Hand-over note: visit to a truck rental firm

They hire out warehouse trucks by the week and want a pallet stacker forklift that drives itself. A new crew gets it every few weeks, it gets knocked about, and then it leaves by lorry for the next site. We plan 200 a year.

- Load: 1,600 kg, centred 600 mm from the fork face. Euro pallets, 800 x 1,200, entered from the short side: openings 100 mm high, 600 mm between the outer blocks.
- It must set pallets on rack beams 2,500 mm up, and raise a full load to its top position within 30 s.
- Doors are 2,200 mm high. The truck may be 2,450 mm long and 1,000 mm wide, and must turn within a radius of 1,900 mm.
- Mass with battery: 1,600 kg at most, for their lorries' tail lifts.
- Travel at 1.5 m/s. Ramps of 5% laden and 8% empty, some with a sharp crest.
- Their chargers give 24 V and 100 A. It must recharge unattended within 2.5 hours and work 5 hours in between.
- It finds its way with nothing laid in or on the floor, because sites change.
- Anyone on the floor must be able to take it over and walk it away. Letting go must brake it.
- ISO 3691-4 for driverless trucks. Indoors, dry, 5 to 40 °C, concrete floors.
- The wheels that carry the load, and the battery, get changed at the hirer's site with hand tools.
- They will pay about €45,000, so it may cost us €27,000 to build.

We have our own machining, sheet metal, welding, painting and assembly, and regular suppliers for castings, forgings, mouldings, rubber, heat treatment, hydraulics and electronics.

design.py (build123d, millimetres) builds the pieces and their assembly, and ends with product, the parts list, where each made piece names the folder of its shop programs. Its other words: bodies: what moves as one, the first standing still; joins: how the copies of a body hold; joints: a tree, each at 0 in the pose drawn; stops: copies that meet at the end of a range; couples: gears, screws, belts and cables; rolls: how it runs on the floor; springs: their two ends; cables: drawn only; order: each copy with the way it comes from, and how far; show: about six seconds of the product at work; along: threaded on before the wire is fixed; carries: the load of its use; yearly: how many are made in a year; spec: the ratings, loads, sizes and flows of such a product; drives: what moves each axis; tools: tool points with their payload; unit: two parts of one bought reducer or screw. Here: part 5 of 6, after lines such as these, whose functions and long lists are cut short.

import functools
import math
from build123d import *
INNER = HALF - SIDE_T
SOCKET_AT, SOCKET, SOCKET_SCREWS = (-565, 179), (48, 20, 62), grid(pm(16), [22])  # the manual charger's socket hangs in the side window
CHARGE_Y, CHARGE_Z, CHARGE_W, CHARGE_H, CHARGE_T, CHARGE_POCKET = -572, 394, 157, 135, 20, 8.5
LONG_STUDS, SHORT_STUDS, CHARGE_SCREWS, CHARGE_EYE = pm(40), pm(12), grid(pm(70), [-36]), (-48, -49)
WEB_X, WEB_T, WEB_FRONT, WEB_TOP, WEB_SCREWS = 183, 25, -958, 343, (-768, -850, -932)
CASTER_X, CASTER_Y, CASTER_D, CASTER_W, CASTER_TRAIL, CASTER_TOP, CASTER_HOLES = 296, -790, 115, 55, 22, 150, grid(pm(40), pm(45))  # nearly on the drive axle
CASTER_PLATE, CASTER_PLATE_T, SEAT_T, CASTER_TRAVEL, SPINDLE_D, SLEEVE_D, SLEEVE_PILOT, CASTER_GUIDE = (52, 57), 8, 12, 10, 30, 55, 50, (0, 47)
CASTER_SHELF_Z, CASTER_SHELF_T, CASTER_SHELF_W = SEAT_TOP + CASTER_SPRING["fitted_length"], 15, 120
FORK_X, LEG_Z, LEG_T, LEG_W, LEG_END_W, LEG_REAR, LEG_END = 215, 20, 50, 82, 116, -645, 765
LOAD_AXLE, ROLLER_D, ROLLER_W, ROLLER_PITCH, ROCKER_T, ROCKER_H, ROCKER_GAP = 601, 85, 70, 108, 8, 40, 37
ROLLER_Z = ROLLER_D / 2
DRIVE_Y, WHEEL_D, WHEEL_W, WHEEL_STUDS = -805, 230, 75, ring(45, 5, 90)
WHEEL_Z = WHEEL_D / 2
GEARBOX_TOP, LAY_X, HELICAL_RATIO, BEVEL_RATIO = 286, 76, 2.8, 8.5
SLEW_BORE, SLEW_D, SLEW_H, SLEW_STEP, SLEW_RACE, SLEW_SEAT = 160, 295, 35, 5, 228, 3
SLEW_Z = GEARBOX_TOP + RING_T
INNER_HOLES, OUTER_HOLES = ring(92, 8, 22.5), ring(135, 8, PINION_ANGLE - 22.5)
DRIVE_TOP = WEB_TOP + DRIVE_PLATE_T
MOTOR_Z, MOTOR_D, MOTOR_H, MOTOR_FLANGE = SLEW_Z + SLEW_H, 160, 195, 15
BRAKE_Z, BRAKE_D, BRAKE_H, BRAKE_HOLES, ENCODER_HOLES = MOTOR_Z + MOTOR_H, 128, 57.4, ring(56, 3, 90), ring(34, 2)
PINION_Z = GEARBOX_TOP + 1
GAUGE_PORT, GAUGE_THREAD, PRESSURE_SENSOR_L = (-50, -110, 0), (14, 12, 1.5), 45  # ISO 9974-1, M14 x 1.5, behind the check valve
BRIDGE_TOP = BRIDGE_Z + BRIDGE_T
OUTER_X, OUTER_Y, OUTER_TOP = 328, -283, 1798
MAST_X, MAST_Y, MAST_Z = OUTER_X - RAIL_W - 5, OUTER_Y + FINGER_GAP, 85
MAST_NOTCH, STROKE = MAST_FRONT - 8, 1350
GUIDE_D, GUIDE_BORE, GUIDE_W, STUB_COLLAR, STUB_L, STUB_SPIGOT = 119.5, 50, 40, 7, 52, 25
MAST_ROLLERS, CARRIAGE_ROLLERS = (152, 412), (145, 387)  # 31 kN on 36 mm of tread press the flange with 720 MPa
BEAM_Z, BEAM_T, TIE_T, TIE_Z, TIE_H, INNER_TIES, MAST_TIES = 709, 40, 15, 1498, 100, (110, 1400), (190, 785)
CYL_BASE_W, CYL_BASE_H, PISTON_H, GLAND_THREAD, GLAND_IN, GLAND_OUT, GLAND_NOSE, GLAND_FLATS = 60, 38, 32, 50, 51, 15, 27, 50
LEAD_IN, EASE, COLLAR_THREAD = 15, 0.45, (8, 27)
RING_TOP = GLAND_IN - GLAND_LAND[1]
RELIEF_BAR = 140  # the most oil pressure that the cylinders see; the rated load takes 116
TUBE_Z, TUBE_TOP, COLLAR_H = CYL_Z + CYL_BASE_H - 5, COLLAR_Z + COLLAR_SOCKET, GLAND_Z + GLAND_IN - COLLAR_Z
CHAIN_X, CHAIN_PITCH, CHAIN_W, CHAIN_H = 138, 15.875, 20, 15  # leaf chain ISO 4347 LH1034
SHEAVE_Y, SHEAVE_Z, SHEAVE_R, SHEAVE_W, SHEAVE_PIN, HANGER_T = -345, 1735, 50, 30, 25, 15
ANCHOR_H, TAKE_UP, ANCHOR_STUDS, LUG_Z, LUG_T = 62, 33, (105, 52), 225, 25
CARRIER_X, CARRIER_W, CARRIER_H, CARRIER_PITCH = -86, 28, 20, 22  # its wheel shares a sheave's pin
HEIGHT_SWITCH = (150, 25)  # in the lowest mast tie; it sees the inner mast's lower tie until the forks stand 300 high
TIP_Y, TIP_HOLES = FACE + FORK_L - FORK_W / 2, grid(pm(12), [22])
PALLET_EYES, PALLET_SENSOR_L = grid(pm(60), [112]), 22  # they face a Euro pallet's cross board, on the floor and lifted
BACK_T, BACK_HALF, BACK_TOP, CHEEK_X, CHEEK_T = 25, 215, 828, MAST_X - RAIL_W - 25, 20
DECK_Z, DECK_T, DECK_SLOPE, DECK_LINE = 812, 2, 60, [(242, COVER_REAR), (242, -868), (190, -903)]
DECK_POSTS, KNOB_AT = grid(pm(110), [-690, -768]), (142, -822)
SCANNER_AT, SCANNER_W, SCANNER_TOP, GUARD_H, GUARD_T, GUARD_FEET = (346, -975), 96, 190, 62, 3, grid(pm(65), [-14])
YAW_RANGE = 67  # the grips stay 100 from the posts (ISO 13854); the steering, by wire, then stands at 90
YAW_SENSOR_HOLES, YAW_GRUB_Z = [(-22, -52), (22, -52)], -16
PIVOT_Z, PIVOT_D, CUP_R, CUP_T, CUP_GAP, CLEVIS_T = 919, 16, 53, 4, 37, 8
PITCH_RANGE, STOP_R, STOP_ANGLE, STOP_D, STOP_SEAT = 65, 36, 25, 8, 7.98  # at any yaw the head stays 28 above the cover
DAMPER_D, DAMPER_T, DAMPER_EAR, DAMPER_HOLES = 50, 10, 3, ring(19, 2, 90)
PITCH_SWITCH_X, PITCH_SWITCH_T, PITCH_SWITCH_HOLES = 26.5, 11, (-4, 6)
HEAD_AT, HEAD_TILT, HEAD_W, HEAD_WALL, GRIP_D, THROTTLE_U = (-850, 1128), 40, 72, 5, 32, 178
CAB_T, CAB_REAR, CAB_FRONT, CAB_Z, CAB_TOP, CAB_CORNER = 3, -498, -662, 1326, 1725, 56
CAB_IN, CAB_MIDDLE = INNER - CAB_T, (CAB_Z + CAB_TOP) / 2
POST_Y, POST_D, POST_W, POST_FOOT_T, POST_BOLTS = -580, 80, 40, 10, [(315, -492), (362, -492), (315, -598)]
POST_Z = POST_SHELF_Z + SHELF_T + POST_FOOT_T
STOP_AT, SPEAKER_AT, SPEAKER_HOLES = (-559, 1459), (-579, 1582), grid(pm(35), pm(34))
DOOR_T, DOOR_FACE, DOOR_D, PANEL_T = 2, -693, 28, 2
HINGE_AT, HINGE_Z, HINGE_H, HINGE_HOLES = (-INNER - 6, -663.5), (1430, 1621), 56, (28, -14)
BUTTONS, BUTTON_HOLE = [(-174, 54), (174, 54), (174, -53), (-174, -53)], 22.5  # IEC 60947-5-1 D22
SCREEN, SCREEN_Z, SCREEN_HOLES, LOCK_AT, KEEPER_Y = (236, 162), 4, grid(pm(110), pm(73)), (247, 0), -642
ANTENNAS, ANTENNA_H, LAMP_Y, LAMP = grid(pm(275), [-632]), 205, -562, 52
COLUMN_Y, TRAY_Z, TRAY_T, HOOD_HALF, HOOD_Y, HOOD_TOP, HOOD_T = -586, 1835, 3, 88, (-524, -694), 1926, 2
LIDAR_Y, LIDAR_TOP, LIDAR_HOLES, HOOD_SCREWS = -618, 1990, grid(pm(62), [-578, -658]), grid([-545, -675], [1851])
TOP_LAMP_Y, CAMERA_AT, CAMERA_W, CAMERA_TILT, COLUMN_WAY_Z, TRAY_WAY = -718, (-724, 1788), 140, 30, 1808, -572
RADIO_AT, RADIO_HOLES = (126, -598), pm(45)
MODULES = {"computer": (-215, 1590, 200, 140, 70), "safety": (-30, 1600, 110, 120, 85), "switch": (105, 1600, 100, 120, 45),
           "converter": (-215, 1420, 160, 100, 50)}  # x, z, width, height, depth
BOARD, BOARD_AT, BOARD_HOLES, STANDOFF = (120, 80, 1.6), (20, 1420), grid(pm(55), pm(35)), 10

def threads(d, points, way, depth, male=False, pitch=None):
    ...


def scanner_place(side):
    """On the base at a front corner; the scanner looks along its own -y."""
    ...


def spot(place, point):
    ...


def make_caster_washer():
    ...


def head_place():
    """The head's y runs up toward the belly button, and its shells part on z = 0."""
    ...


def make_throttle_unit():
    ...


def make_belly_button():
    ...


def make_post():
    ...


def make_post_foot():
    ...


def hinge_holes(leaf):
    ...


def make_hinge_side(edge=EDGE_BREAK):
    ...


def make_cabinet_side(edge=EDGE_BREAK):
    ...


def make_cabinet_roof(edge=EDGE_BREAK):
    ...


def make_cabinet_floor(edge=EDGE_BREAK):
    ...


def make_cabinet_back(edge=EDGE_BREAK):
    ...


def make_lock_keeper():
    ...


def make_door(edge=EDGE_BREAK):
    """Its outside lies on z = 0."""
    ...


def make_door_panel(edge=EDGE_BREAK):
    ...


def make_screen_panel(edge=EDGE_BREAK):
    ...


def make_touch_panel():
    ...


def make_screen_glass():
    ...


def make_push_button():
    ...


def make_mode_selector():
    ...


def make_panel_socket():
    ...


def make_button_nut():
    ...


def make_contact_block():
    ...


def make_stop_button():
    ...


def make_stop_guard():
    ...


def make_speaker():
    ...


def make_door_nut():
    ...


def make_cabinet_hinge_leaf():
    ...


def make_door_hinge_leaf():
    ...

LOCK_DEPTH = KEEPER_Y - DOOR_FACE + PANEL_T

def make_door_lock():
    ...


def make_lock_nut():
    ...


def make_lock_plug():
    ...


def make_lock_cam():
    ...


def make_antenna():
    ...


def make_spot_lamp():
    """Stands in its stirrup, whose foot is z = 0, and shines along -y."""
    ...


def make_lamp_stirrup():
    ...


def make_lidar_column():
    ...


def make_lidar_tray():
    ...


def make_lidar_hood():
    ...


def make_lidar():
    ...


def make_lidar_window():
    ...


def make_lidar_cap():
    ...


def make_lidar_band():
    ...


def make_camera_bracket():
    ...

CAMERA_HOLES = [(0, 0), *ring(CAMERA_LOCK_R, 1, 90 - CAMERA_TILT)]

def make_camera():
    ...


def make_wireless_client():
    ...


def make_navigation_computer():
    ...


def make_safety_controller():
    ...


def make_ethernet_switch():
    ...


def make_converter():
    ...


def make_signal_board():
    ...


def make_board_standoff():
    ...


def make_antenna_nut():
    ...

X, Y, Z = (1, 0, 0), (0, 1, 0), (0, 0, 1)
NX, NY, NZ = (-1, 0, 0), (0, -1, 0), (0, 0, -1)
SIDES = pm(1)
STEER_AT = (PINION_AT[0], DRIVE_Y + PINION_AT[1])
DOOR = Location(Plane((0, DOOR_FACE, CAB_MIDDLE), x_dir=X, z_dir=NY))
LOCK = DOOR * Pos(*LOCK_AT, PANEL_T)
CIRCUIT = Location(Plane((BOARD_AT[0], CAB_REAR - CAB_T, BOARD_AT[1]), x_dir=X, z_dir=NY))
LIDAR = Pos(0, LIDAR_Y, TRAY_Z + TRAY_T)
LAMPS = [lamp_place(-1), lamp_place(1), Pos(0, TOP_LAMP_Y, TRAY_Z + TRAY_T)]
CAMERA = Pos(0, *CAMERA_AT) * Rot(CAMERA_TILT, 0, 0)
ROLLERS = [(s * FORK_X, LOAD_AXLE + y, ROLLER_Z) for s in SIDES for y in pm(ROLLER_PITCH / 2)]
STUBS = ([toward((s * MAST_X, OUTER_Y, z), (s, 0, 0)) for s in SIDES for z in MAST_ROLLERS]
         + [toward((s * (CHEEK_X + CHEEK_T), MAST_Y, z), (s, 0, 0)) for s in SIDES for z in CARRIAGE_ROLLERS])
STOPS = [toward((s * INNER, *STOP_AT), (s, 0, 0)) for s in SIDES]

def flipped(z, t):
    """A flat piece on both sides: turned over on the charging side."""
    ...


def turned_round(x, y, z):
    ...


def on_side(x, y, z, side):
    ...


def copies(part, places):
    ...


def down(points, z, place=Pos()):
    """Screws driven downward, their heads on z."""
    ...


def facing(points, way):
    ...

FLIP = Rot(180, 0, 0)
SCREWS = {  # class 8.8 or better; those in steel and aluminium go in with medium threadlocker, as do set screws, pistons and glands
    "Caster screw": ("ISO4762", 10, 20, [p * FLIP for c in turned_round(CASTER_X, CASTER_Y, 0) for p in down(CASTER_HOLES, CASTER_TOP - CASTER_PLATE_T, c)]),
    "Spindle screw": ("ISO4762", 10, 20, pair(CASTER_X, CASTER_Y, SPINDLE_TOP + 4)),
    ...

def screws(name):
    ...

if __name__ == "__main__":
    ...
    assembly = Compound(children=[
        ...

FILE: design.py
        head_place() * Pos(0, THROTTLE_U, 0) * make_throttle_unit(),  # Throttle unit-1
        head_place() * make_belly_button(),  # Belly button-1
        *copies(make_post(), turned_round(CAB_IN - POST_W / 2, POST_Y, POST_Z)),  # Post
        *copies(make_post_foot(), flipped(POST_Z - POST_FOOT_T, POST_FOOT_T)),  # Post foot
        *copies(make_caster_washer(), down([(s * x, y) for s in SIDES for x, y in POST_BOLTS], POST_Z)),  # Post washer
        Pos(CAB_T / 2 - INNER, 0, 0) * make_hinge_side(),  # Hinge side-1
        Pos(INNER - CAB_T / 2, 0, 0) * make_cabinet_side(),  # Cabinet side-1
        Pos(0, 0, CAB_TOP) * make_cabinet_roof(),  # Cabinet roof-1
        Pos(0, 0, CAB_Z) * Rot(0, 180, 0) * make_cabinet_floor(),  # Cabinet floor-1
        Pos(0, CAB_REAR, CAB_MIDDLE) * make_cabinet_back(),  # Cabinet back-1
        Pos(0, 0, CAB_MIDDLE + LOCK_AT[1]) * make_lock_keeper(),  # Lock keeper-1
        DOOR * make_door(),  # Door-1
        DOOR * make_door_panel(),  # Door panel-1
        DOOR * Pos(0, 0, PANEL_T) * make_screen_panel(),  # Screen panel-1
        DOOR * Pos(0, SCREEN_Z, 2 * PANEL_T) * make_touch_panel(),  # Touch panel-1
        DOOR * Pos(0, SCREEN_Z, 2 * PANEL_T) * make_screen_glass(),  # Screen glass-1
        DOOR * Pos(*BUTTONS[0], 2 * PANEL_T) * make_push_button(),  # Reset button-1
        DOOR * Pos(*BUTTONS[1], 2 * PANEL_T) * make_mode_selector(),  # Mode selector-1
        DOOR * Pos(*BUTTONS[2], 2 * PANEL_T) * make_push_button(),  # Push button-1
        DOOR * Pos(*BUTTONS[3], 2 * PANEL_T) * make_panel_socket(),  # Panel socket-1
        *copies(make_contact_block(), [*down(BUTTONS[:3], PANEL_T, DOOR), *[p * Pos(0, 0, -CAB_T) for p in STOPS]]),  # Contact block
        *copies(make_button_nut(), [DOOR * Pos(*BUTTONS[3], PANEL_T) * FLIP, Pos(*KNOB_AT, DECK_Z)]),  # Panel nut
        *copies(make_stop_guard(), [on_side(s * INNER, *STOP_AT, s) for s in SIDES]),  # Stop guard
        *copies(make_stop_button(), [p * Pos(0, 0, 2) for p in STOPS]),  # Stop button
        on_side(-CAB_IN, *SPEAKER_AT, 1) * make_speaker(),  # Speaker-1
        *copies(make_cabinet_hinge_leaf(), [Pos(*HINGE_AT, z) for z in HINGE_Z]),  # Cabinet hinge leaf
        *copies(make_door_hinge_leaf(), [Pos(*HINGE_AT, z) for z in HINGE_Z]),  # Door hinge leaf
        *copies(make_door_nut(), facing([(t - INNER, y, z) for leaf, t in ((1, DOOR_T), (0, CAB_T)) for y, z in hinge_holes(leaf)], X)),  # Door nut
        LOCK * make_door_lock(),  # Door lock-1
        LOCK * Pos(0, 0, -PANEL_T) * FLIP * make_lock_nut(),  # Lock nut-1
        LOCK * make_lock_plug(),  # Lock plug-1
        LOCK * Pos(0, 0, -LOCK_DEPTH) * make_lock_cam(),  # Lock cam-1
        *copies(make_antenna(), down(ANTENNAS, CAB_TOP)),  # Antenna
        *copies(make_antenna_nut(), [p * FLIP for p in down(ANTENNAS, CAB_TOP - CAB_T)]),  # Antenna nut
        *copies(make_spot_lamp(), LAMPS),  # Spot lamp
        *copies(make_lamp_stirrup(), LAMPS),  # Lamp stirrup
        Pos(0, COLUMN_Y, CAB_TOP) * make_lidar_column(),  # Lidar column-1
        Pos(0, 0, TRAY_Z) * make_lidar_tray(),  # Lidar tray-1
        Pos(0, 0, HOOD_TOP) * make_lidar_hood(),  # Lidar hood-1
        LIDAR * make_lidar(),  # Lidar-1
        LIDAR * make_lidar_band(),  # Lidar plug block-1
        Pos(0, LIDAR_Y, HOOD_TOP + 6) * make_lidar_window(),  # Lidar window-1
        Pos(0, LIDAR_Y, LIDAR_TOP - 10) * make_lidar_cap(),  # Lidar cap-1
        Pos(0, 0, TRAY_Z) * make_camera_bracket(),  # Camera bracket-1
        CAMERA * make_camera(),  # Camera-1
        Pos(*RADIO_AT, CAB_TOP) * make_wireless_client(),  # Wireless client-1
        Pos(MODULES["computer"][0], CAB_REAR - CAB_T, MODULES["computer"][1]) * make_navigation_computer(),  # Navigation computer-1
        Pos(MODULES["safety"][0], CAB_REAR - CAB_T, MODULES["safety"][1]) * make_safety_controller(),  # Safety controller-1
        Pos(MODULES["switch"][0], CAB_REAR - CAB_T, MODULES["switch"][1]) * make_ethernet_switch(),  # Ethernet switch-1
        Pos(MODULES["converter"][0], CAB_REAR - CAB_T, MODULES["converter"][1]) * make_converter(),  # Converter-1
        CIRCUIT * Pos(0, 0, STANDOFF) * make_signal_board(),  # Signal board-1
        *copies(make_board_standoff(), down(BOARD_HOLES, 0, CIRCUIT)),  # Board standoff
        *screws("Caster screw"),  # Caster screw
        *screws("Spindle screw"),  # Spindle screw
        *screws("Steering dog screw"),  # Steering dog screw
        *screws("Wheel screw"),  # Wheel screw
        *screws("Motor screw"),  # Motor screw
        *screws("Slewing screw"),  # Slewing screw
        *screws("Brake screw"),  # Brake screw
        *screws("Encoder screw"),  # Encoder screw
        *screws("Gearmotor screw"),  # Gearmotor screw
        *screws("Pinion screw"),  # Pinion screw
        *screws("Drive plate screw"),  # Drive plate screw
        *screws("Power unit screw"),  # Power unit screw
        *screws("Controller plate screw"),  # Controller plate screw
        *screws("Controller screw"),  # Controller screw
        *screws("Switchgear screw"),  # Switchgear screw
        *screws("Battery screw"),  # Battery screw
        *screws("Hatch screw"),  # Hatch screw
        *screws("Bumper screw"),  # Bumper screw
        *screws("Scanner screw"),  # Scanner screw
        *screws("Guard screw"),  # Guard screw
        *screws("Contact screw"),  # Contact screw
        *screws("Charging plate screw"),  # Charging plate screw
        *screws("Terminal screw"),  # Terminal screw
        *screws("Dock sensor screw"),  # Dock sensor screw
        *screws("Socket screw"),  # Socket screw
        *screws("Foot cover screw"),  # Foot cover screw
        *screws("Lid screw"),  # Lid screw
        *screws("Cover screw"),  # Cover screw
        *screws("Deck screw"),  # Deck screw
        *screws("Bridge screw"),  # Bridge screw
        *screws("Column screw"),  # Column screw
        *screws("Yaw sensor screw"),  # Yaw sensor screw
        *screws("Grip screw"),  # Grip screw
        *screws("Pitch switch screw"),  # Pitch switch screw
        *screws("Arm cover screw"),  # Arm cover screw
        *screws("Damper screw"),  # Damper screw
        *screws("Head screw"),  # Head screw
        *screws("Rod screw"),  # Rod screw
        *screws("Strap screw"),  # Strap screw
        *screws("Tie screw"),  # Tie screw
        *screws("Cylinder screw"),  # Cylinder screw
        *screws("Carrier screw"),  # Carrier screw
        *screws("Height encoder screw"),  # Height encoder screw
        *screws("Tip screw"),  # Tip screw
        *screws("Post screw"),  # Post screw
        *screws("Module screw"),  # Module screw
        *screws("Board screw"),  # Board screw
        *screws("Speaker screw"),  # Speaker screw
        *screws("Hinge screw"),  # Hinge screw
        *screws("Cam screw"),  # Cam screw
        *screws("Lamp screw"),  # Lamp screw
        *screws("Top lamp screw"),  # Top lamp screw
        *screws("Lidar screw"),  # Lidar screw
        *screws("Screen screw"),  # Screen screw
        *screws("Hood screw"),  # Hood screw
        *screws("Camera screw"),  # Camera screw
        *screws("Radio screw"),  # Radio screw
    ])


# ---------------------------------------------------------------- the product
GREY, BLACK, RED, ZINC = "#434446 paint", "black plastic", "#d9202a plastic", "zinc steel"
S235, S355, DC01, C45 = "mild steel S235", "structural steel S355", "steel DC01", "steel C45"
MADE = {  # material and finish: pieces
    (S235, GREY): ["Base plate", "Bumper hoop", "Charging side plate", "Side plate", "Rear bulkhead", "Front bulkhead", "Drive web", "Skirt", "Niche wall", "Niche roof", "Caster shelf",
                   "Post shelf", "Bridge gusset", "Foot rib", "Foot cover", "Backrest bow", "Backrest rung", "Tiller bridge", "Deck post", "Clevis cup", "Clevis cheek", "Arm cap", "Post",
                   "Post foot", "Lidar column", "Scanner foot", "Crown strap", "Drive plate", "Cylinder foot", "Caster seat", "Battery stop", "Switch shelf", "Pump ledge", "Steering stop", "Cylinder saddle"],
    (S355, GREY): ["Leg", "Leg top", "Fork heel", "Fork shank", "Head spine", "Tiller shaft", "Outer rail", "Inner rail", "Near inner rail", "Anchor beam", "Upper tie", "Mast tie", "Inner tie", "Crown plate", "Sheave hanger", "Roller stub", "Cylinder base",
                   "Cylinder tube", "Cylinder collar", "Caster sleeve", "Caster spindle", "Fork", "Fork bar", "Fork tip", "Carriage plate", "Carriage cheek", "Chain lug", "Rocker plate"],
    (DC01, GREY): ["Side trim", "Lid shoulder", "Near lid shoulder", "Battery lid", "Scanner guard", "Deck", "Cylinder strap", "Fork nose", "Tiller arm", "Arm back", "Arm cover", "Hinge side",
                   "Cabinet side", "Cabinet roof", "Cabinet floor", "Cabinet back", "Lock keeper", "Door", "Door panel", "Screen panel", "Lidar tray", "Lidar hood", "Camera bracket", "Window plate",
                   "Battery hatch", "Beam boss", "Lid pad"],
    (C45, "blackened steel"): ["Rocker pin", "Roller axle", "Ring gear", "Steering pinion", "Sheave", "Sheave pin", "Long sheave pin", "Cylinder gland"],
    (C45, ZINC): ["Tiller pin", "Tiller column", "Grip rod", "Upper grip rod"],
    (S355, ZINC): ["Yaw dog", "Steering dog", "Bearing spacer", "Tie shim"],
    ("spring steel", GREY): ["Caster spring"],
    ("hardened shaft steel", "chrome"): ["Lift rod"],
    ("phosphor bronze", "bronze"): ["Piston", "Side pad", "Arm bush"],
    ("brass C260", "brass"): ["Long contact", "Return contact", "Short contact"],
    ("brass C360", "brass"): ["Contact terminal"],
    ("brass C260", "nickel"): ["Pilot contact"],
    ("aluminium 5052-H32", "aluminium"): ["Controller plate"],
    ("acetal (POM)", "#62d41e plastic"): ["Charging plate"],
    ("acetal (POM)", BLACK): ["Spring arbor", "Carrier wheel"],
    ("ABS", RED): ["Red cover"],
    ("PC", "#6fe018 plastic"): ["Light strip", "Near light strip"],
    ("ASA", "#4a4b4d plastic"): ["Lower head shell", "Upper head shell", "Grip", "Near grip"],
    ("FR4", "green"): ["Signal board"],
}


def bought(name, material, finish, grams, *tapped):
    entry = {"bought": name, "material": material, "finish": finish, "grams": grams}
    return entry | {"threads": [t for some in tapped for t in some]} if tapped else entry


def bush_thread(d, length, pitch, male=True):
    return threads(d, [(0, 0, 0)], NZ, length, male, pitch)


GEARBOX = "helical bevel drive gearbox 23.8:1, 400 N m, oil filled, taper roller bearings and lip seals"
MOTOR = "AC traction motor 24 V 1.5 kW 3000 rpm with thermistor"
BRAKE = "spring-applied brake 23 N m, 24 V 30 W, bore 20"
SLEWING = "sealed four-point slewing bearing 160 x 295 x 40"
STEERING = "steering motor 24 V 250 W with 45:1 planetary gearbox, 35 N m, and two-channel absolute safety encoder"
CASTER = "heavy swivel castor 115 x 55 polyurethane, 500 kg"
GUIDE = "mast roller bearing 50 x 119.5 x 40, hardened, static 130 kN"
SCANNER = "safety laser scanner 275 degrees, 24 V 4 W"
LIDAR_UNIT = "navigation lidar 360 degrees, 24 V 10 W"
TILLER_SWITCH = "tiller switch unit: CAN throttle with wings, horn, lift keys and belly button, 24 V"
DISCONNECT = "battery disconnect switch 400 A with mushroom knob"
YAW_SENSOR = "hollow shaft angle encoder, bore 30, 24 V"
DAMPER_UNIT = "rotary oil damper with a hollow shaft, bore 16, 3 N m at 20 rpm"
SCREEN_UNIT = "10 inch touch panel 24 V 8 W"
HINGE, CAM_LOCK, LAMP_UNIT = "surface hinge 56 x 60", "cam lock 19 mm with 40 mm cam", "LED warning spot lamp 24 V 6 W with stirrup"
SPRUNG = {"flexible": True}
BOUGHT = {
    "Bumper": bought("safety edge 34 x 24, two channels, snap-on foot", "rubber EPDM", "#505153 rubber", 1500),
    "Bumper rail": bought("mounting rail 22 x 4 for a safety edge, sold bent and drilled", "aluminium", "aluminium", 540),
    "Axle pin": bought("spring pin ISO 8752 3 x 36", "spring steel", "blackened steel", 1.3),
    "Web dowel": {"bought": "ISO2338 10x40"},
    "Caster bush": bought("wrapped bush 30 x 34 x 25", "steel and PTFE", "bronze", 38),
    "Caster guide pin": bought("hardened dowel pin 8 m6 x 90, steel, ISO 8734", "bearing steel 100Cr6", "ground steel", 35),
    "Caster washer": bought("shaft end washer 11 x 40 x 4", "steel", ZINC, 36),
    "Rocker bush": bought("wrapped bush 20 x 23 x 8", "steel and PTFE", "bronze", 6),
    "Load roller": bought("load roller 85 x 70, polyurethane on steel, for 6204 bearings", "steel and polyurethane", "#f0c814 plastic", 1000),
    "Roller bearing inner ring": {"bought": "BEARING 6204"},
    "Roller bearing outer ring": {"bought": "BEARING 6204"},
    "Roller shim": bought("support ring DIN 988 20 x 28 x 2", "steel", "steel", 5),
    "Caster plate": bought(CASTER, "steel", ZINC, 800),
    "Caster fork": bought(CASTER, "steel", ZINC, 1100),
    "Caster wheel": bought(CASTER, "cast iron and polyurethane", "#c83028 plastic", 1900),
    "Battery": bought("lithium iron phosphate battery 24 V 202 Ah in a steel case on polyethylene skids, with management board, protection and thermistor", "steel and cells", "#2b2c2e paint", 58000),
    "Battery plug": bought("keyed two-pole battery plug 24 V 350 A with pilot contacts", "PC V0", BLACK, 380),
    "Cable lug": bought("copper tube lug 35 mm2, M8, tinned", "copper", "tin", 20),
    "Terminal washer": bought("conical spring washer DIN 6796 8.4 x 18 x 2", "spring steel", ZINC, 3),
    **{name: bought("clear double-sided acrylic foam tape, 2 mm", "foam", "clear", 6) for name in ("Strip tape", "Near strip tape")},
    **{name: bought("green COB LED tape 8 x 290, side-bending, self-adhesive, 24 V 2 W", "silicone", "white rubber", 5) for name in ("Strip LED", "Near strip LED")},
    "Niche grommet": bought("rubber grommet 20 x 15, 6 mm panel", "rubber EPDM", "black rubber", 3) | SPRUNG,
    "Bumper grommet": bought("rubber grommet 8 x 5, 9 mm panel", "rubber EPDM", "black rubber", 0.8) | SPRUNG,
    "Lamp grommet": bought("rubber grommet 8 x 5, 3 mm panel", "rubber EPDM", "black rubber", 0.6) | SPRUNG,
    "Column grommet": bought("rubber grommet 24 x 21, 3 mm panel", "rubber EPDM", "black rubber", 2) | SPRUNG,
    "Arm grommet": bought("rubber grommet 12 x 8, 8 mm panel", "rubber EPDM", "black rubber", 1) | SPRUNG,
    "Cup grommet": bought("rubber grommet 12 x 9, 4 mm panel", "rubber EPDM", "black rubber", 0.8) | SPRUNG,
    "Cover pad": bought("reclosable hook pad 16 x 60 on self-adhesive foam", "foam", "black rubber", 1),
    "Post washer": bought("shaft end washer 11 x 40 x 4", "steel", ZINC, 36),
    "Cylinder washer": bought("shaft end washer 9 x 30 x 3", "steel", ZINC, 15),
    "Pad shim": bought("shim ring DIN 988 20 x 28 x 0.5", "steel", "steel", 1),
    "Docking eye": bought("infrared docking sensor M12 x 1, 24 V", "PBT", "white plastic", 20, bush_thread(12, 24, 1)),
    "Dock sensor": bought("photoelectric sensor for the charger's reflector, 24 V", "PBT", BLACK, 25),
    "Service socket": bought("keyed two-pole charging socket 24 V 120 A with pilot contacts and flange", "PC V0", "#a4a5a7 plastic", 110, threads(4, [(x, y, 0) for x, y in SOCKET_SCREWS], NZ, 8)),
    "Height switch": bought("inductive safety switch M12 x 1, two channels, 4 mm, 24 V", "brass", "nickel", 35, bush_thread(12, 24, 1)),
    "Pitch switch": bought("flat inductive safety switch, two channels, 2 mm, 24 V", "PBT", BLACK, 15, threads(3, [(PITCH_SWITCH_X, CUP_R - CUP_T, z) for z in PITCH_SWITCH_HOLES], NY, 7)),
    "Pallet sensor": bought("photoelectric sensor M12 x 1, background suppression at 25 mm, 24 V", "brass", "nickel", 25, bush_thread(12, PALLET_SENSOR_L, 1)),
    "Pressure sensor": bought("pressure transmitter 0 to 250 bar, M14 x 1.5 with its seal, 24 V", "stainless steel 304", "stainless steel", 90, bush_thread(*GAUGE_THREAD)),
    "Scanner": bought(SCANNER, "aluminium", BLACK, 700, *[threads(5, [(s * SCANNER_W / 2, y, 42) for y in (-28, 12)], (-s, 0, 0), 9) for s in SIDES]),
    "Scanner cap": bought(SCANNER, "aluminium", GREY, 150),
    "Scanner display": bought(SCANNER, "PC", "white plastic", 5),
    "Disconnect switch": bought(DISCONNECT, "PA6-GF30 V0", BLACK, 450, threads(22, [(0, 0, 12)], NZ, 12, True, 1.5), threads(10, [(0, 0, 12)], NZ, 12)),
    "Disconnect knob": bought(DISCONNECT, "PA6", RED, 50, threads(10, [(0, 0, 16)], NZ, 14, True)),
    "Gearbox case": bought(GEARBOX, "cast iron", "#2b2c2e paint", 17000, threads(10, [(x, y, GEARBOX_TOP) for x, y in INNER_HOLES], NZ, 22)),
    "Input pinion": bought(GEARBOX, "case-hardening steel 16MnCr5", "ground steel", 300),
    "Lay shaft": bought(GEARBOX, "case-hardening steel 16MnCr5", "ground steel", 1700),
    "Wheel shaft": bought(GEARBOX, "case-hardening steel 16MnCr5", "ground steel", 4400, threads(12, [(x, y, 22) for x, y in WHEEL_STUDS], Z, 20)),
    "Drive wheel": bought("drive wheel 230 x 75, polyurethane on an iron rim, 5 holes", "cast iron and polyurethane", "#c83028 plastic", 7000),
    "Slewing inner ring": bought(SLEWING, "alloy steel 42CrMo4", "ground steel", 5100),
    "Slewing outer ring": bought(SLEWING, "alloy steel 42CrMo4", "ground steel", 7500, threads(10, [(x, y, SLEW_H + SLEW_STEP) for x, y in OUTER_HOLES], NZ, SLEW_H)),
    "Traction stator": bought(MOTOR, "aluminium, iron and copper", "aluminium", 15000, threads(6, [(x, y, MOTOR_H) for x, y in BRAKE_HOLES], NZ, 15)),
    "Traction rotor": bought(MOTOR, "steel", "steel", 7000),
    "Brake body": bought(BRAKE, S235, ZINC, 3200, threads(4, [(x, y, BRAKE_H) for x, y in ENCODER_HOLES], NZ, 9)),

    "Brake rotor": bought(BRAKE, "steel hub, aluminium disc with linings", "black linings", 255),
    "Motor encoder": bought("safety encoder 64 pulses, two outputs, bore 10, 24 V", "aluminium", BLACK, 110),
    "Steering gearmotor": bought(STEERING, "steel and aluminium", "#2b2c2e paint", 5200),
    "Steering shaft": bought(STEERING, "steel", "ground steel", 450, threads(8, [(0, 0, PINION_Z - DRIVE_TOP + 0.5)], Z, 19)),
    "Pinion washer": bought("shaft end washer 9 x 30 x 3", "steel", ZINC, 15),
    "Power unit": bought(f"hydraulic power unit 24 V 3 kW, 15 l/min, 6 l tank, with check, {RELIEF_BAR} bar relief and proportional lowering valves", "steel, aluminium and HDPE", "aluminium", 26000,
                         threads(GAUGE_THREAD[0], [GAUGE_PORT], X, GAUGE_THREAD[1] + 3, False, GAUGE_THREAD[2])),
    "Traction controller": bought("AC motor controller 24 V 200 A with two-channel safe torque off, CAN", "aluminium", BLACK, 1400),
    "Steering controller": bought("steering controller 24 V 40 A with two-channel safe torque off, CAN", "aluminium", BLACK, 700),
    "Pump controller": bought("pump controller 24 V 250 A with valve output, pressure input and two-channel enable, CAN", "aluminium", BLACK, 1000),
    "Main contactor": bought("contactor 24 V 400 A, breaks 2,000 A, with mirror contact", "PBT-GF30 V0", BLACK, 900),
    "Charge contactor": bought("contactor 24 V 150 A", "PBT-GF30 V0", BLACK, 400),
    "Charge fuse": bought("fuse holder with 125 A strip fuse", "PBT-GF30 V0", "white plastic", 110),
    "Return bar": bought("insulated bus bar 500 A with two studs", "PBT-GF30 V0", BLACK, 200),
    "Main fuse": bought("fuse holder with 400 A strip fuse", "PBT-GF30 V0", "white plastic", 180),
    "Fuse box": bought("fuse box with 40 A and 15 A strip fuses and a return stud", "PBT-GF30 V0", "white plastic", 140),
    "Sheave bush": bought("wrapped bush 25 x 28 x 30", "steel and PTFE", "bronze", 28),
    "Sheave circlip": bought("circlip DIN 471 25 x 1.2", "spring steel", "blackened steel", 2) | SPRUNG,
    "Roller circlip": bought("circlip DIN 471 50 x 2", "spring steel", "blackened steel", 11) | SPRUNG,
    "Tiller circlip": bought("circlip DIN 471 16 x 1", "spring steel", "blackened steel", 1) | SPRUNG,
    "Guide roller inner ring": bought(GUIDE, "bearing steel", "ground steel", 950),
    "Guide roller": bought(GUIDE, "bearing steel", "blackened steel", 1950),
    "Burst valve": bought("hose burst valve M16 x 1.5 with hose nipple", "steel", ZINC, 70, bush_thread(16, 12, 1.5)),
    "Port seal": bought("bonded seal M16, 16.7 x 24 x 1.5, steel and NBR", "steel", ZINC, 2),
    "Rod bush": bought("wrapped bush 35 x 39 x 30, runs dry", "steel and PTFE", "bronze", 52),
    "Breather": bought("breather plug M6 with sintered filter", "steel", "blackened steel", 15, bush_thread(6, 4.5, 1)),
    "Piston seal": bought("piston seal 45 x 37 x 5.8", "TPU", "#2a62b8 rubber", 4),
    "Gland O-ring": bought("O-ring 46.6 x 2.4 NBR", "rubber NBR", "black rubber", 1),
    "Rod seal": bought("rod seal 35 x 43 x 5.8", "TPU", "#2a62b8 rubber", 4),
    "Rod wiper": bought("rod wiper 35 x 43 x 5", "rubber NBR", "black rubber", 3),
    "Lift chain": bought("leaf chain LH1034, 2.5 m, 83 kN", "alloy steel", "blackened steel", 1500),  # the grams of the length that is a solid here; the whole weighs 2.7 kg
    **{name: bought(f"chain anchor M16 x {stud} with pin, for LH1034", "alloy steel", ZINC, grams, bush_thread(16, stud, 2))
       for name, stud, grams in zip(("Chain anchor", "Carriage anchor"), ANCHOR_STUDS, (350, 270))},
    "Anchor nut": {"bought": "ISO4032 M16"},
    "Anchor lock nut": {"bought": "ISO4035 M16"},
    "Cable carrier": bought("cable carrier chain 20 x 28, radius 50, 2.6 m, with its fixed end bracket", "PA6-GF30", BLACK, 600),
    "Carrier end": bought("moving end bracket for a cable carrier 20 x 28", "PA6-GF30", BLACK, 15),
    "Wire eye": bought("eye screw M6 x 12 with collar", "steel", ZINC, 12, bush_thread(6, 12, 1)),
    "Height encoder": bought("draw-wire encoder 3 m, CAN, 24 V", "aluminium", "aluminium", 900),
    "Tip sensor": bought("fork tip sensor, photoelectric with feeler, two channels, 24 V", "PBT", "#434446 plastic", 110, threads(4, [(x, y, 0) for x, y in TIP_HOLES], NZ, 9)),
    "Upper column bush": bought("flanged wrapped bush 30 x 34 x 26", "steel and PTFE", "bronze", 48),
    "Lower column bush": bought("wrapped bush 30 x 34 x 25", "steel and PTFE", "bronze", 38),
    "Yaw stop pin": {"bought": "ISO2338 12x24"},
    "Pitch stop pin": bought("hardened dowel pin 8 m6 x 90, steel, ISO 8734", "bearing steel 100Cr6", "ground steel", 35),
    "Yaw sensor": bought(YAW_SENSOR, "PBT", BLACK, 120),
    "Yaw sensor ring": bought(YAW_SENSOR, "aluminium", "aluminium", 40, threads(4, [(0, -20, YAW_GRUB_Z)], Y, 5)),
    "Yaw set screw": {"bought": "ISO4026 M4x5"},
    "Dog set screw": {"bought": "ISO4026 M6x10"},
    "Leg set screw": {"bought": "ISO4026 M6x16"},
    "Door nut": {"bought": "CLINCH M5"},
    "Tiller boot": bought("ribbed boot 88 x 34", "rubber EPDM", "black rubber", 90),
    "Tiller spring": bought("torsion spring 5 x 44, 9 turns, 70 degrees of preload, wire EN 10270-1 DH", "spring steel", ZINC, 205),
    "Damper case": bought(DAMPER_UNIT, "steel", ZINC, 85, threads(4, [(0, y, z) for y, z in DAMPER_HOLES], NX, 8)),
    "Damper rotor": bought(DAMPER_UNIT, "steel", ZINC, 30),
    "Throttle unit": bought(TILLER_SWITCH, "PA6", "#434446 plastic", 260),
    "Belly button": bought(TILLER_SWITCH, "PA6", RED, 60),
    "Touch panel": bought(SCREEN_UNIT, "aluminium", "#3b3c3e paint", 1100, threads(4, [(x, y, 0) for x, y in SCREEN_HOLES], Z, 5)),
    "Screen glass": bought(SCREEN_UNIT, "glass", "#1c2436 plastic", 90),
    "Reset button": bought("push button 22 mm, yellow, lit 24 V", "PA6", "#e6dc5a plastic", 20, bush_thread(22, 16, 1.5)),
    "Mode selector": bought("key selector 22 mm, flush, manual and automatic, key out in both", "stainless steel 304", "#a4a5a7 plastic", 40, bush_thread(22, 16, 1.5)),
    "Push button": bought("push button 22 mm, blue with a white hand, for hand control", "PA6", "#2a62b8 plastic", 20, bush_thread(22, 16, 1.5)),
    "Panel socket": bought("service port RJ45, 22 mm", "PA6", "#3b3c3e plastic", 20, bush_thread(22, 16, 1.5)),
    "Contact block": bought("contact block with fixing ring, 2 channels, 24 V 3 A", "PA6", BLACK, 35, bush_thread(22, 16, 1.5, False)),
    "Panel nut": bought("panel nut M22 x 1.5", "brass", BLACK, 12, threads(22, [(0, 0, 6)], NZ, 6, False, 1.5)),
    "Stop guard": bought("yellow guard for a 22 mm stop button", "PA6", "#e8d53c plastic", 25),
    "Stop button": bought("emergency stop button 22 mm, 40 mm head, twist release", "PA6", RED, 45, bush_thread(22, 18, 1.5)),
    "Speaker": bought("voice alarm speaker 66 mm with its amplifier, 24 V 5 W", "steel and ferrite", BLACK, 260, threads(3, [(x, y, 0) for x, y in SPEAKER_HOLES], Z, 6)),
    "Cabinet hinge leaf": bought(HINGE, "zinc", GREY, 70),
    "Door hinge leaf": bought(HINGE, "zinc", GREY, 45),
    "Door lock": bought(CAM_LOCK, "zinc", GREY, 80, bush_thread(19, 30, 1)),
    "Lock plug": bought(CAM_LOCK, "zinc", GREY, 40, threads(5, [(0, 0, -LOCK_DEPTH)], Z, 10)),
    "Lock nut": bought("lock nut M19 x 1", "steel", ZINC, 6, threads(19, [(0, 0, 5)], NZ, 5, False, 1)),
    "Lock cam": bought("lock cam 40 mm", "steel", ZINC, 18),
    "Antenna": bought("rod antenna 2.4 and 5 GHz, M10 foot", "TPU and brass", BLACK, 35, bush_thread(10, 12, 1.5)),
    "Antenna nut": {"bought": "ISO4035 M10"},
    "Spot lamp": bought(LAMP_UNIT, "aluminium", "#d9202a paint", 220),
    "Lamp stirrup": bought(LAMP_UNIT, "steel", GREY, 80, threads(6, [(0, 0, 0)], Z, 7)),
    "Lidar": bought(LIDAR_UNIT, "aluminium", "#2b2c2e paint", 700),
    "Lidar plug block": bought(LIDAR_UNIT, "PBT", "#4fa888 plastic", 10),
    "Lidar window": bought(LIDAR_UNIT, "PC", "#c8323c plastic", 80),
    "Lidar cap": bought(LIDAR_UNIT, "aluminium", GREY, 50),
    "Camera": bought("3D obstacle camera, Ethernet, 24 V 6 W", "aluminium", GREY, 520, *[threads(5, [(s * CAMERA_W / 2, y, z) for y, z in CAMERA_HOLES], (-s, 0, 0), 10) for s in SIDES]),
    "Wireless client": bought("roaming wireless client, 24 V 6 W", "aluminium", GREY, 500, threads(5, [(x, 0, 0) for x in RADIO_HOLES], Z, 10)),
    "Navigation computer": bought("fanless navigation computer, 24 V 45 W", "aluminium", "aluminium", 2100),
    "Safety controller": bought("safety controller, 2 channels, with speed and angle monitor and 2 A safety outputs, 24 V 6 W", "PC", "#e8d53c plastic", 600),
    "Ethernet switch": bought("Ethernet switch, 8 ports, 24 V 4 W", "steel", "#2a62b8 paint", 450),
    "Converter": bought("isolated DC converter 24 V to 24 V, 240 W, fused 10 A", "aluminium", "aluminium", 800),
    "Board standoff": bought("hexagon standoff M3 x 10, male and female", "brass", "brass", 2, bush_thread(3, 5, 0.5), threads(3, [(0, 0, STANDOFF)], NZ, 7)),
}
pieces = {name: {"folder": name.lower().replace(" ", "_"), "material": material, "finish": finish} for (material, finish), names in MADE.items() for name in names}
pieces |= BOUGHT | {name: {"bought": f"{standard} {'' if standard == 'TAPPING' else 'M'}{d}x{length}"} for name, (standard, d, length, _) in SCREWS.items()}
pieces["Cylinder gland"]["threads"] = threads(GLAND_THREAD, [(0, 0, GLAND_NOSE)], Z, RING_TOP - GLAND_NOSE - 4, True, 1.5)
pieces["Charging plate"]["threads"] = threads(12, [(-CHARGE_EYE[0], CHARGE_EYE[1], CHARGE_T)], NZ, CHARGE_T, False, 1)
pieces["Piston"]["threads"] = threads(16, [(0, 0, PISTON_H + 4)], Z, 16, True)
pieces["Lift rod"]["threads"] = threads(16, [(0, 0, 0)], Z, 24)
pieces["Cylinder collar"]["threads"] = threads(GLAND_THREAD, [(0, 0, COLLAR_H - COLLAR_THREAD[0])], NZ, COLLAR_THREAD[1] - COLLAR_THREAD[0], False, 1.5)
pieces["Mast tie"]["threads"] = threads(12, [(HEIGHT_SWITCH[0], 0, HEIGHT_SWITCH[1])], NY, TIE_T, False, 1)
pieces["Carriage plate"]["threads"] = threads(12, [(x, 0, z) for x, z in PALLET_EYES], NY, BACK_T, False, 1)


def c(name, *numbers):
    """Copies of a piece: those numbered, or all of a screw, or the only one."""
    return [f"{name}-{n}" for n in numbers or range(1, len(SCREWS[name][3]) + 1 if name in SCREWS else 2)]


def one(*names):
    return [copy for name in names for copy in c(name)]


def two(*names):
    return [copy for name in names for copy in c(name, 1, 2)]


def joined(how, first, *others):
    return [[first, other, how] for some in others for other in ([some] if isinstance(some, str) else some)]


def each(how, firsts, seconds):
    return [[a, b, how] for a, b in zip(firsts, seconds)]


def upto(name, last, first=1):
    return c(name, *range(first, last + 1))


def stub_set(first, last):
    return [copy for name in ("Roller stub", "Guide roller inner ring", "Roller circlip", "Pad shim", "Side pad") for copy in upto(name, last, first)]


SIDE_PLATES, INNER_RAILS, CABINET_SIDES = one("Charging side plate", "Side plate"), one("Near inner rail", "Inner rail"), one("Hinge side", "Cabinet side")
STRIP_TAPES, STRIP_LEDS = one("Near strip tape", "Strip tape"), one("Near strip LED", "Strip LED")
TWICE = lambda copies: [copy for copy in copies for _ in (0, 1)]
bodies = {
    "chassis": one("Base plate"),
    "steering": one("Gearbox case", "Ring gear", "Steering dog", "Steering dog screw", "Slewing inner ring", "Traction stator", "Brake body", "Motor encoder", "Motor screw", "Brake screw", "Encoder screw"),
    "drive wheel": one("Wheel shaft", "Drive wheel", "Wheel screw"),
    "lay shaft": one("Lay shaft"),
    "traction rotor": one("Traction rotor", "Input pinion", "Brake rotor"),
    "steering pinion": one("Steering shaft", "Steering pinion", "Pinion washer", "Pinion screw"),
    "inner mast": INNER_RAILS + one("Crown plate", "Crown strap", "Sheave pin", "Long sheave pin", "Rod screw") + upto("Sheave hanger", 4)
    + two("Inner tie", "Sheave circlip", "Lift rod", "Piston", "Piston seal") + stub_set(1, 4),
    "carrier wheel": one("Carrier wheel"),
    "carriage": one("Carriage plate", "Tip screw", "Carrier end", "Wire eye") + two("Fork", "Fork heel", "Fork tip", "Fork nose", "Tip sensor", "Pallet sensor", "Carriage cheek", "Chain lug", "Carriage anchor", "Backrest bow", "Backrest rung")
    + upto("Fork bar", 4) + upto("Fork shank", 4) + stub_set(5, 8) + c("Carrier screw", 3, 4) + c("Anchor nut", 3, 4) + c("Anchor lock nut", 3, 4),
    "tiller clevis": one("Tiller shaft", "Yaw dog", "Dog set screw", "Yaw sensor ring", "Yaw set screw", "Clevis cup", "Cup grommet", "Pitch stop pin", "Tiller pin", "Tiller circlip", "Spring arbor", "Tiller spring", "Damper rotor",
                         "Pitch switch", "Pitch switch screw") + two("Clevis cheek"),
    "tiller arm": one("Tiller arm", "Arm back", "Arm cap", "Arm cover", "Arm cover screw", "Lower head shell", "Upper head shell", "Grip", "Near grip", "Grip rod", "Upper grip rod", "Damper case", "Damper screw", "Arm grommet", "Throttle unit", "Belly button",
                      "Head spine", "Grip screw", "Head screw") + two("Arm bush"),
    "door": one("Door", "Door panel", "Screen panel", "Touch panel", "Screen glass", "Screen screw", "Reset button", "Mode selector", "Push button", "Panel socket", "Panel nut", "Door lock", "Lock nut")
    + two("Door hinge leaf") + upto("Contact block", 3) + upto("Hinge screw", 8, 5) + upto("Door nut", 4),
    "lock": one("Lock plug", "Lock cam", "Cam screw"),
}


def hinge(name, on, moves, at, axis, **more):
    return {"name": name, "type": "hinge", "on": on, "moves": moves, "at": list(at), "axis": list(axis), **more}


joints = [
    hinge("steer", "chassis", "steering", (0, DRIVE_Y, SLEW_Z), Z, range=[-90, 90]),  # the controller's range; the stops lie 5 beyond it
    hinge("traction", "steering", "drive wheel", (0, DRIVE_Y, WHEEL_Z), NX),
    hinge("lay shaft", "steering", "lay shaft", (LAY_X, DRIVE_Y, 220), Z),
    hinge("traction rotor", "steering", "traction rotor", (0, DRIVE_Y, MOTOR_Z), Z),
    hinge("steering pinion", "chassis", "steering pinion", (*STEER_AT, WEB_TOP), Z),
    {"name": "mast", "type": "slide", "on": "chassis", "moves": "inner mast", "at": [0, OUTER_Y, MAST_ROLLERS[1]], "axis": Z, "range": [0, STROKE]},
    {"name": "lift", "type": "slide", "on": "inner mast", "moves": "carriage", "at": [0, MAST_Y, CARRIAGE_ROLLERS[1]], "axis": Z, "range": [0, STROKE]},
    hinge("tiller yaw", "chassis", "tiller clevis", (0, DRIVE_Y, BRIDGE_TOP), Z, range=[-YAW_RANGE, YAW_RANGE], holds_by="hand"),
    hinge("tiller pitch", "tiller clevis", "tiller arm", (0, DRIVE_Y, PIVOT_Z), X, range=[0, PITCH_RANGE]),
    hinge("door", "chassis", "door", (*HINGE_AT, CAB_MIDDLE), NZ, range=[0, 180], after={"lock": 90}, holds_by="hand"),
    hinge("carrier wheel", "inner mast", "carrier wheel", (CARRIER_X, SHEAVE_Y, SHEAVE_Z), X),
    hinge("lock", "door", "lock", LOCK.position, NY, holds_by="hand"),  # a quarter turn between the lock's own detents
]
for n, s in enumerate(SIDES, 1):
    bodies |= {f"caster seat {n}": [f"{name}-{n}" for name in ("Caster seat", "Caster spindle", "Caster guide pin", "Caster washer", "Spindle screw", "Caster plate")] + upto("Caster screw", 4 * n, 4 * n - 3),
               f"caster {n}": c("Caster fork", n), f"caster wheel {n}": c("Caster wheel", n), f"sheave {n}": c("Sheave", n) + c("Sheave bush", n),
               f"rocker {n}": [copy for name in ("Rocker plate", "Rocker bush", "Roller axle", "Bearing spacer") for copy in c(name, 2 * n - 1, 2 * n)]
               + upto("Roller bearing inner ring", 4 * n, 4 * n - 3) + upto("Roller shim", 4 * n, 4 * n - 3) + upto("Axle pin", 4 * n, 4 * n - 3)}
    joints += [{"name": f"caster spring {n}", "type": "slide", "on": "chassis", "moves": f"caster seat {n}", "at": [s * CASTER_X, CASTER_Y, CASTER_SHELF_Z], "axis": Z, "range": [0, CASTER_TRAVEL]},
               hinge(f"caster {n}", f"caster seat {n}", f"caster {n}", (s * CASTER_X, CASTER_Y, CASTER_TOP - 14), Z),
               hinge(f"caster wheel {n}", f"caster {n}", f"caster wheel {n}", (s * CASTER_X, CASTER_Y + CASTER_TRAIL, CASTER_D / 2), NX),
               hinge(f"rocker {n}", "chassis", f"rocker {n}", (s * FORK_X, LOAD_AXLE, ROLLER_Z), X, range=[-4, 4], holds_by="load"),  # it follows an uneven floor, which ends its range
               hinge(f"sheave {n}", "inner mast", f"sheave {n}", (s * CHAIN_X, SHEAVE_Y, SHEAVE_Z), X)]
for n, at in enumerate(ROLLERS, 1):
    bodies[f"load roller {n}"] = c("Load roller", n) + c("Roller bearing outer ring", 2 * n - 1, 2 * n)
    joints.append(hinge(f"load roller {n}", f"rocker {(n + 1) // 2}", f"load roller {n}", at, NX))
for n, place in enumerate(STUBS, 1):
    bodies[f"guide roller {n}"] = c("Guide roller", n)
    joints.append(hinge(f"guide roller {n}", "inner mast" if n <= 4 else "carriage", f"guide roller {n}", spot(place, (0, 0, STUB_COLLAR + GUIDE_W / 2)), X))

joins = [  # welds are MAG fillets; the door's panels and the lid's pad are spot welded
    *each("weld", two("Leg top"), two("Leg")), *joined("weld", "Base plate-1", two("Leg", "Leg top", "Drive web", "Niche wall", "Outer rail"), SIDE_PLATES, one("Bumper hoop", "Rear bulkhead", "Front bulkhead", "Skirt"), upto("Foot rib", 4)),
    *[j for wall in one("Rear bulkhead", "Front bulkhead") for j in joined("weld", wall, SIDE_PLATES, two("Post shelf"), one("Switch shelf", "Battery stop"))],
    *joined("weld", "Front bulkhead-1", two("Drive web", "Bridge gusset"), "Pump ledge-1"), *joined("weld", "Skirt-1", SIDE_PLATES, two("Niche roof")),
    *each("weld", two("Caster shelf") * 3, two("Drive web", "Caster sleeve") + SIDE_PLATES), *each("weld", two("Caster spindle"), two("Caster seat")), *each("press", two("Caster guide pin"), two("Caster seat")),
    *each("press", upto("Caster bush", 4), TWICE(two("Caster sleeve"))), *each("weld", two("Steering stop"), two("Drive web")), *each("press", two("Web dowel"), two("Drive web")),
    *each("weld", two("Beam boss") * 2, SIDE_PLATES + c("Anchor beam") * 2), *each("solder", two("Contact terminal"), one("Long contact", "Return contact")),
    ["Lid pad-1", "Battery lid-1", "weld"], ["Bumper-1", "Bumper rail-1", "snap"], ["Battery plug-1", "Battery-1", "press"],
    *each("weld", two("Window plate"), SIDE_PLATES), *each("weld", two("Side trim"), SIDE_PLATES),
    *joined("weld", "Anchor beam-1", two("Outer rail"), "Rear bulkhead-1"), *[j for tie in one("Upper tie") + two("Mast tie") for j in joined("weld", tie, two("Outer rail"))],
    *each("weld", two("Cylinder foot", "Cylinder saddle"), two("Outer rail") * 2), *joined("weld", "Upper tie-1", two("Cylinder saddle")),
    *[j for part in one("Crown plate") + two("Inner tie") for j in joined("weld", part, INNER_RAILS)], *joined("weld", "Crown plate-1", "Crown strap-1", upto("Sheave hanger", 4)),
    *each("linked", two("Lift chain"), two("Chain anchor")), *each("weld", upto("Roller stub", 8), TWICE(INNER_RAILS + two("Carriage cheek"))),
    *each("press", upto("Side pad", 8), upto("Roller stub", 8)), *each("press", upto("Guide roller inner ring", 8), upto("Roller stub", 8)),
    *joined("weld", "Carriage plate-1", two("Fork heel", "Carriage cheek", "Backrest bow", "Backrest rung"), upto("Fork shank", 4)), *each("weld", two("Fork heel"), two("Carriage cheek")),
    *each("weld", upto("Fork shank", 4) * 2, TWICE(two("Fork", "Fork heel"))), *each("weld", two("Backrest bow"), c("Fork shank", 1, 4)),
    *each("weld", two("Chain lug"), two("Carriage cheek")), *each("weld", upto("Fork bar", 4), TWICE(two("Fork"))), *each("weld", two("Fork tip"), two("Fork")),
    *each("weld", two("Fork nose"), two("Fork tip")), *each("weld", two("Backrest rung"), two("Backrest bow")),
    *each("weld", two("Cylinder base", "Cylinder collar"), two("Cylinder tube") * 2), *each("press", two("Rod wiper", "Rod bush"), two("Cylinder gland") * 2),
    *each("snap", two("Sheave circlip") + c("Tiller circlip") + upto("Roller circlip", 8), one("Long sheave pin", "Sheave pin", "Tiller pin") + upto("Roller stub", 8)),
    *each("press", one("Long sheave pin", "Sheave pin", "Tiller pin"), c("Sheave hanger", 2, 3) + c("Clevis cheek")), *each("press", two("Sheave bush"), two("Sheave")), *each("press", upto("Rocker bush", 4), upto("Rocker plate", 4)),
    *each("press", upto("Axle pin", 8) * 2, c("Rocker plate", 1, 2, 1, 2, 3, 4, 3, 4) + TWICE(upto("Roller axle", 4))),
    *each("press", upto("Roller bearing outer ring", 8), TWICE(upto("Load roller", 4))),
    *each("glue", upto("Cover pad", 4), two("Drive web") + c("Red cover") * 2),  # each pair of pads also hooks together, and lets go with a pull
    *each("weld", upto("Scanner foot", 4), TWICE(two("Scanner guard"))), *each("glue", STRIP_TAPES * 2, one("Near light strip", "Light strip") + c("Red cover") * 2), *joined("glue", "Red cover-1", STRIP_LEDS),
    *joined("weld", "Tiller bridge-1", upto("Deck post", 4)), *joined("press", "Tiller bridge-1", two("Yaw stop pin")),
    *joined("press", "Tiller column-1", one("Upper column bush", "Lower column bush")), ["Tiller boot-1", "Deck-1", "press"],
    *joined("weld", "Clevis cup-1", "Tiller shaft-1", two("Clevis cheek")), *joined("press", "Pitch stop pin-1", two("Clevis cheek")),
    *joined("weld", "Tiller arm-1", one("Arm back", "Arm cap")), ["Head spine-1", "Arm cap-1", "weld"], *joined("press", "Tiller arm-1", two("Arm bush")),
    *each("weld", two("Post"), two("Post foot")), *each("weld", two("Post"), CABINET_SIDES),
    *joined("weld", "Cabinet back-1", CABINET_SIDES, one("Cabinet roof", "Cabinet floor", "Lock keeper")), *joined("weld", "Cabinet floor-1", two("Post")),
    *joined("weld", "Cabinet roof-1", CABINET_SIDES, "Lidar column-1"), *joined("weld", "Lidar tray-1", one("Lidar column", "Camera bracket")),
    *joined("weld", "Door panel-1", one("Door", "Screen panel")), *joined("press", "Door-1", upto("Door nut", 4)), *joined("press", "Hinge side-1", upto("Door nut", 8, 5)), ["Screen glass-1", "Touch panel-1", "glue"],
]


def put(way, travel, *copies):
    """One step for each list of copies."""
    return [{"put": [some] if isinstance(some, str) else some, "from": list(way), "travel": travel} for some in copies]


def sideways(out, travel, *pairs):
    """Pairs come from their own side, or with out = -1 from the middle."""
    return [step for some in pairs for s, half in zip(SIDES, (some[:len(some) // 2], some[len(some) // 2:])) for step in put((s * out, 0, 0), travel, half)]


def drive(name, *numbers, travel=0):
    """The screws of that name, each along its axis."""
    length, places = SCREWS[name][2:]
    ways = {}
    for n in numbers or range(1, len(places) + 1):
        ways.setdefault(tuple(round(v, 4) for v in Plane(places[n - 1]).z_dir), []).append(f"{name}-{n}")
    return [step for way, some in ways.items() for step in put(way, travel or length + 2, some)]


def along(copies, *moves):
    return [{"put": copies, "path": list(moves)}]


def group(name, first, *steps):
    return [{"group": name, "steps": [{"put": [first] if isinstance(first, str) else first}, *[step for some in steps for step in some]]}]


def laid(how, *copies):
    return [{"put": [copy], "in_place": how} for copy in copies]


def guide_rollers(*numbers):
    steps = []
    for n in numbers:
        way = tuple(Plane(STUBS[n - 1]).z_dir)
        steps += put(way, 45, c("Guide roller", n) + c("Guide roller inner ring", n), c("Roller circlip", n), c("Pad shim", n), c("Side pad", n))
    return steps


def rocker(n):
    a, b = 2 * n - 1, 2 * n
    bearing = lambda k: c("Roller bearing inner ring", k) + c("Roller bearing outer ring", k)
    rollers = [g for k in (a, b) for g in group(f"roller {k}", c("Load roller", k), put(NX, 20, bearing(2 * k - 1)), put(X, 60, c("Bearing spacer", k)), put(X, 20, bearing(2 * k)), put(X, 100, c("Roller axle", k)),
                                               put(NX, 15, c("Roller shim", 2 * k - 1)), put(X, 15, c("Roller shim", 2 * k)))]
    return rollers + group(f"rocker {n}", c("Rocker plate", a), put(X, 12, c("Rocker bush", a)), put(X, 20, f"@roller {a}", f"@roller {b}", c("Rocker plate", b), c("Rocker bush", b)),
                           put(Z, 40, upto("Axle pin", 4 * n, 4 * n - 3)))


def caster(n):
    return (group(f"caster sleeve {n}", c("Caster shelf", n), put(NZ, 20, c("Caster sleeve", n)))
            + group(f"caster {n}", c("Caster seat", n), put(Z, 20, c("Caster spindle", n), c("Caster guide pin", n)), put(NZ, 10, c("Caster plate", n) + c("Caster fork", n) + c("Caster wheel", n)),
                    drive("Caster screw", *range(4 * n - 3, 4 * n + 1)), put(Z, 80, c("Caster spring", n))))


def cylinder(n):
    return (group(f"gland {n}", c("Cylinder gland", n), put(NZ, 35, c("Rod bush", n)), laid("opened", *c("Gland O-ring", n), *c("Rod seal", n)), put(Z, 10, c("Rod wiper", n)))
            + group(f"rod {n}", c("Lift rod", n), put(NZ, 1430, f"@gland {n}"), put(NZ, 24, c("Piston", n)), laid("opened", *c("Piston seal", n)))
            + group(f"cylinder {n}", c("Cylinder tube", n), put(NZ, 10, c("Cylinder base", n)), put(Z, 10, c("Cylinder collar", n)),
                    put(NY, 15, c("Port seal", n), c("Burst valve", n), c("Breather", n)), put(Z, 1450, f"@rod {n}")))


def fork(n):
    return group(f"fork {n}", c("Fork", n), put(NZ, 60, c("Fork bar", 2 * n - 1, 2 * n)), put(Y, 20, c("Fork tip", n)), put(NZ, 60, c("Fork nose", n)),
                 sideways(1, 20, c("Fork shank", 2 * n - 1, 2 * n)), put(NY, 130, c("Fork heel", n)))


def scanner(n):
    out = tuple(Plane(scanner_place(SIDES[n - 1])).y_dir)
    return group(f"scanner {n}", c("Scanner guard", n), put(Z, 70, c("Scanner foot", 2 * n - 1, 2 * n)), put(out, 110, c("Scanner", n) + c("Scanner cap", n) + c("Scanner display", n)),
                 drive("Scanner screw", *range(4 * n - 3, 4 * n + 1)))


HEAD_UP = tuple(Plane(head_place()).z_dir)
order = [
    # the welded chassis with the outer mast
    {"put": c("Base plate")}, *put(NZ, 60, two("Leg")), *put(Z, 30, two("Leg top")), *put(NY, 800, "Bumper hoop-1"), *put(Z, 20, "Front bulkhead-1", "Rear bulkhead-1"), *put(Z, 260, two("Drive web")),
    *sideways(-1, 30, two("Steering stop")), *put(NY, 200, two("Bridge gusset"), "Pump ledge-1"), *put(X, 200, "Battery stop-1"), *put(Z, 260, "Switch shelf-1"),
    *caster(1), *caster(2), *sideways(1, 200, ["@caster sleeve 1", "@caster sleeve 2"], two("Post shelf")), *put(Z, 20, two("Outer rail")), *put(Z, 1100, "Anchor beam-1"), *put(NY, 20, "Upper tie-1", two("Mast tie")),
    *sideways(1, 80, c("Foot rib", 1, 3, 2, 4), two("Cylinder foot"), two("Cylinder saddle")),
    *group("charging side", "Charging side plate-1", put(X, 10, "Window plate-1", "Side trim-1")), *group("far side", "Side plate-1", put(NX, 10, "Window plate-2", "Side trim-2")),
    *put(NX, 60, "@charging side"), *put(X, 60, "@far side"), *sideways(1, 10, two("Beam boss")), *put(NY, 200, two("Niche wall")), *group("skirt", "Skirt-1", put(Y, 200, two("Niche roof"))), *put(NY, 200, "@skirt"),
    # wheels
    *rocker(1), *rocker(2), *put(Z, 100, "@rocker 1", "@rocker 2"), *sideways(1, 120, two("Rocker pin")), *put(Z, 20, two("Leg set screw")),
    *put(NZ, 30, c("Caster bush", 1, 3)), *put(Z, 45, c("Caster bush", 2, 4)), *put(NZ, 250, "@caster 1", "@caster 2"), *put(Z, 20, two("Caster washer")), *drive("Spindle screw"),
    *group("steering motor", one("Steering gearmotor", "Steering shaft")),
    *group("slewing plate", "Drive plate-1", put(NZ, 20, one("Slewing inner ring", "Slewing outer ring")), drive("Slewing screw"), put(Z, 100, "@steering motor"), drive("Gearmotor screw"),
           put(NZ, 30, "Steering pinion-1", "Pinion washer-1"), drive("Pinion screw")),
    *group("ring gear", "Ring gear-1", put(NZ, 10, "Steering dog-1"), drive("Steering dog screw")),
    *group("drive unit", one("Gearbox case", "Input pinion", "Lay shaft", "Wheel shaft"), put(NX, 200, "Drive wheel-1"), drive("Wheel screw"), put(Z, 50, "@ring gear"), put(Z, 60, "@slewing plate"),
           put(Z, 100, one("Traction stator", "Traction rotor")), drive("Motor screw"), put(Z, 80, one("Brake body", "Brake rotor")), drive("Brake screw"), put(Z, 20, "Motor encoder-1"), drive("Encoder screw")),
    *put(Z, 25, two("Web dowel")), *put(Z, 850, "@drive unit"), *drive("Drive plate screw"),
    # hydraulics and electrics of the body
    *put(Z, 100, "Height encoder-1"), *drive("Height encoder screw"), *put(Y, 30, "Height switch-1"), *cylinder(1), *cylinder(2),
    *along(["@cylinder 1", "@cylinder 2"], (0, 0, 18), (0, 200, 0)), *[step for name in ("Cylinder washer", "Cylinder screw") for n, s in enumerate(SIDES, 1) for step in along(c(name, n), (0, 0, -25), (s * 120, 0, 0))],
    *sideways(1, 20, two("Foot cover")), *drive("Foot cover screw"),
    *put(NY, 400, "Power unit-1"), *drive("Power unit screw"), *put(NX, 15, "Pressure sensor-1"),
    *put(Z, 260, one("Main fuse", "Charge fuse", "Return bar") + two("Main contactor", "Charge contactor")), *drive("Switchgear screw", travel=260),
    *group("controllers", "Controller plate-1", put(NY, 20, *one("Traction controller", "Steering controller", "Pump controller", "Fuse box")), drive("Controller screw")),
    *put(NY, 400, "@controllers"), *drive("Controller plate screw"),
    *[step for n, name in enumerate(("Long contact", "Return contact"), 1) for step in group(f"contact {n}", c(name), put(X, 10, c("Contact terminal", n)))],
    *group("charger", "Charging plate-1", put(NX, 45, "@contact 1", "@contact 2", two("Short contact") + c("Pilot contact"), "Docking eye-1"), drive("Contact screw"),
           put(X, 10, two("Cable lug"), two("Terminal washer")), drive("Terminal screw")),
    *put(NX, 45, "@charger"), *drive("Charging plate screw"), *put(NX, 30, two("Dock sensor")), *drive("Dock sensor screw"),
    *along(c("Service socket"), (6, 0, 0), (0, 0, -30), (-90, 0, 0)), *drive("Socket screw"),
    *put(Z, 1100, "Cable carrier-1"), *drive("Carrier screw", 1, 2),
    *[step for n in (1, 2) for step in group(f"anchor {n}", c("Chain anchor", n), put(NZ, 85, c("Anchor lock nut", n)))],
    *put(Z, 80, "@anchor 1", "@anchor 2"), *put(NZ, 45, two("Anchor nut")),
    # tiller
    *group("column", "Tiller column-1", put(Z, 30, "Upper column bush-1"), put(NZ, 30, "Lower column bush-1")),
    *group("bridge", "Tiller bridge-1", put(Z, 30, upto("Deck post", 4), two("Yaw stop pin"), "@column"), drive("Column screw"), put(NZ, 20, one("Yaw sensor", "Yaw sensor ring")), drive("Yaw sensor screw")),
    *put(Z, 150, "@bridge"), *drive("Bridge screw"),
    *group("arm", "Tiller arm-1", put(Y, 80, "Arm back-1"), put(Z, 12, "Arm cap-1", "Head spine-1", "Arm grommet-1"), sideways(1, 10, two("Arm bush")), put(Y, 80, one("Damper case", "Damper rotor")), drive("Damper screw"),
           put(NY, 220, "Lower head shell-1"), put(HEAD_UP, 60, one("Throttle unit", "Belly button")), put(X, 160, one("Grip rod", "Upper grip rod")), put(HEAD_UP, 60, "Upper head shell-1"),
           drive("Head screw", travel=90), sideways(1, 35, one("Near grip", "Grip")), drive("Grip screw", travel=25), put(NY, 10, "Arm cover-1"), drive("Arm cover screw")),
    *group("spring", "Tiller spring-1", put(X, 70, "Spring arbor-1")),
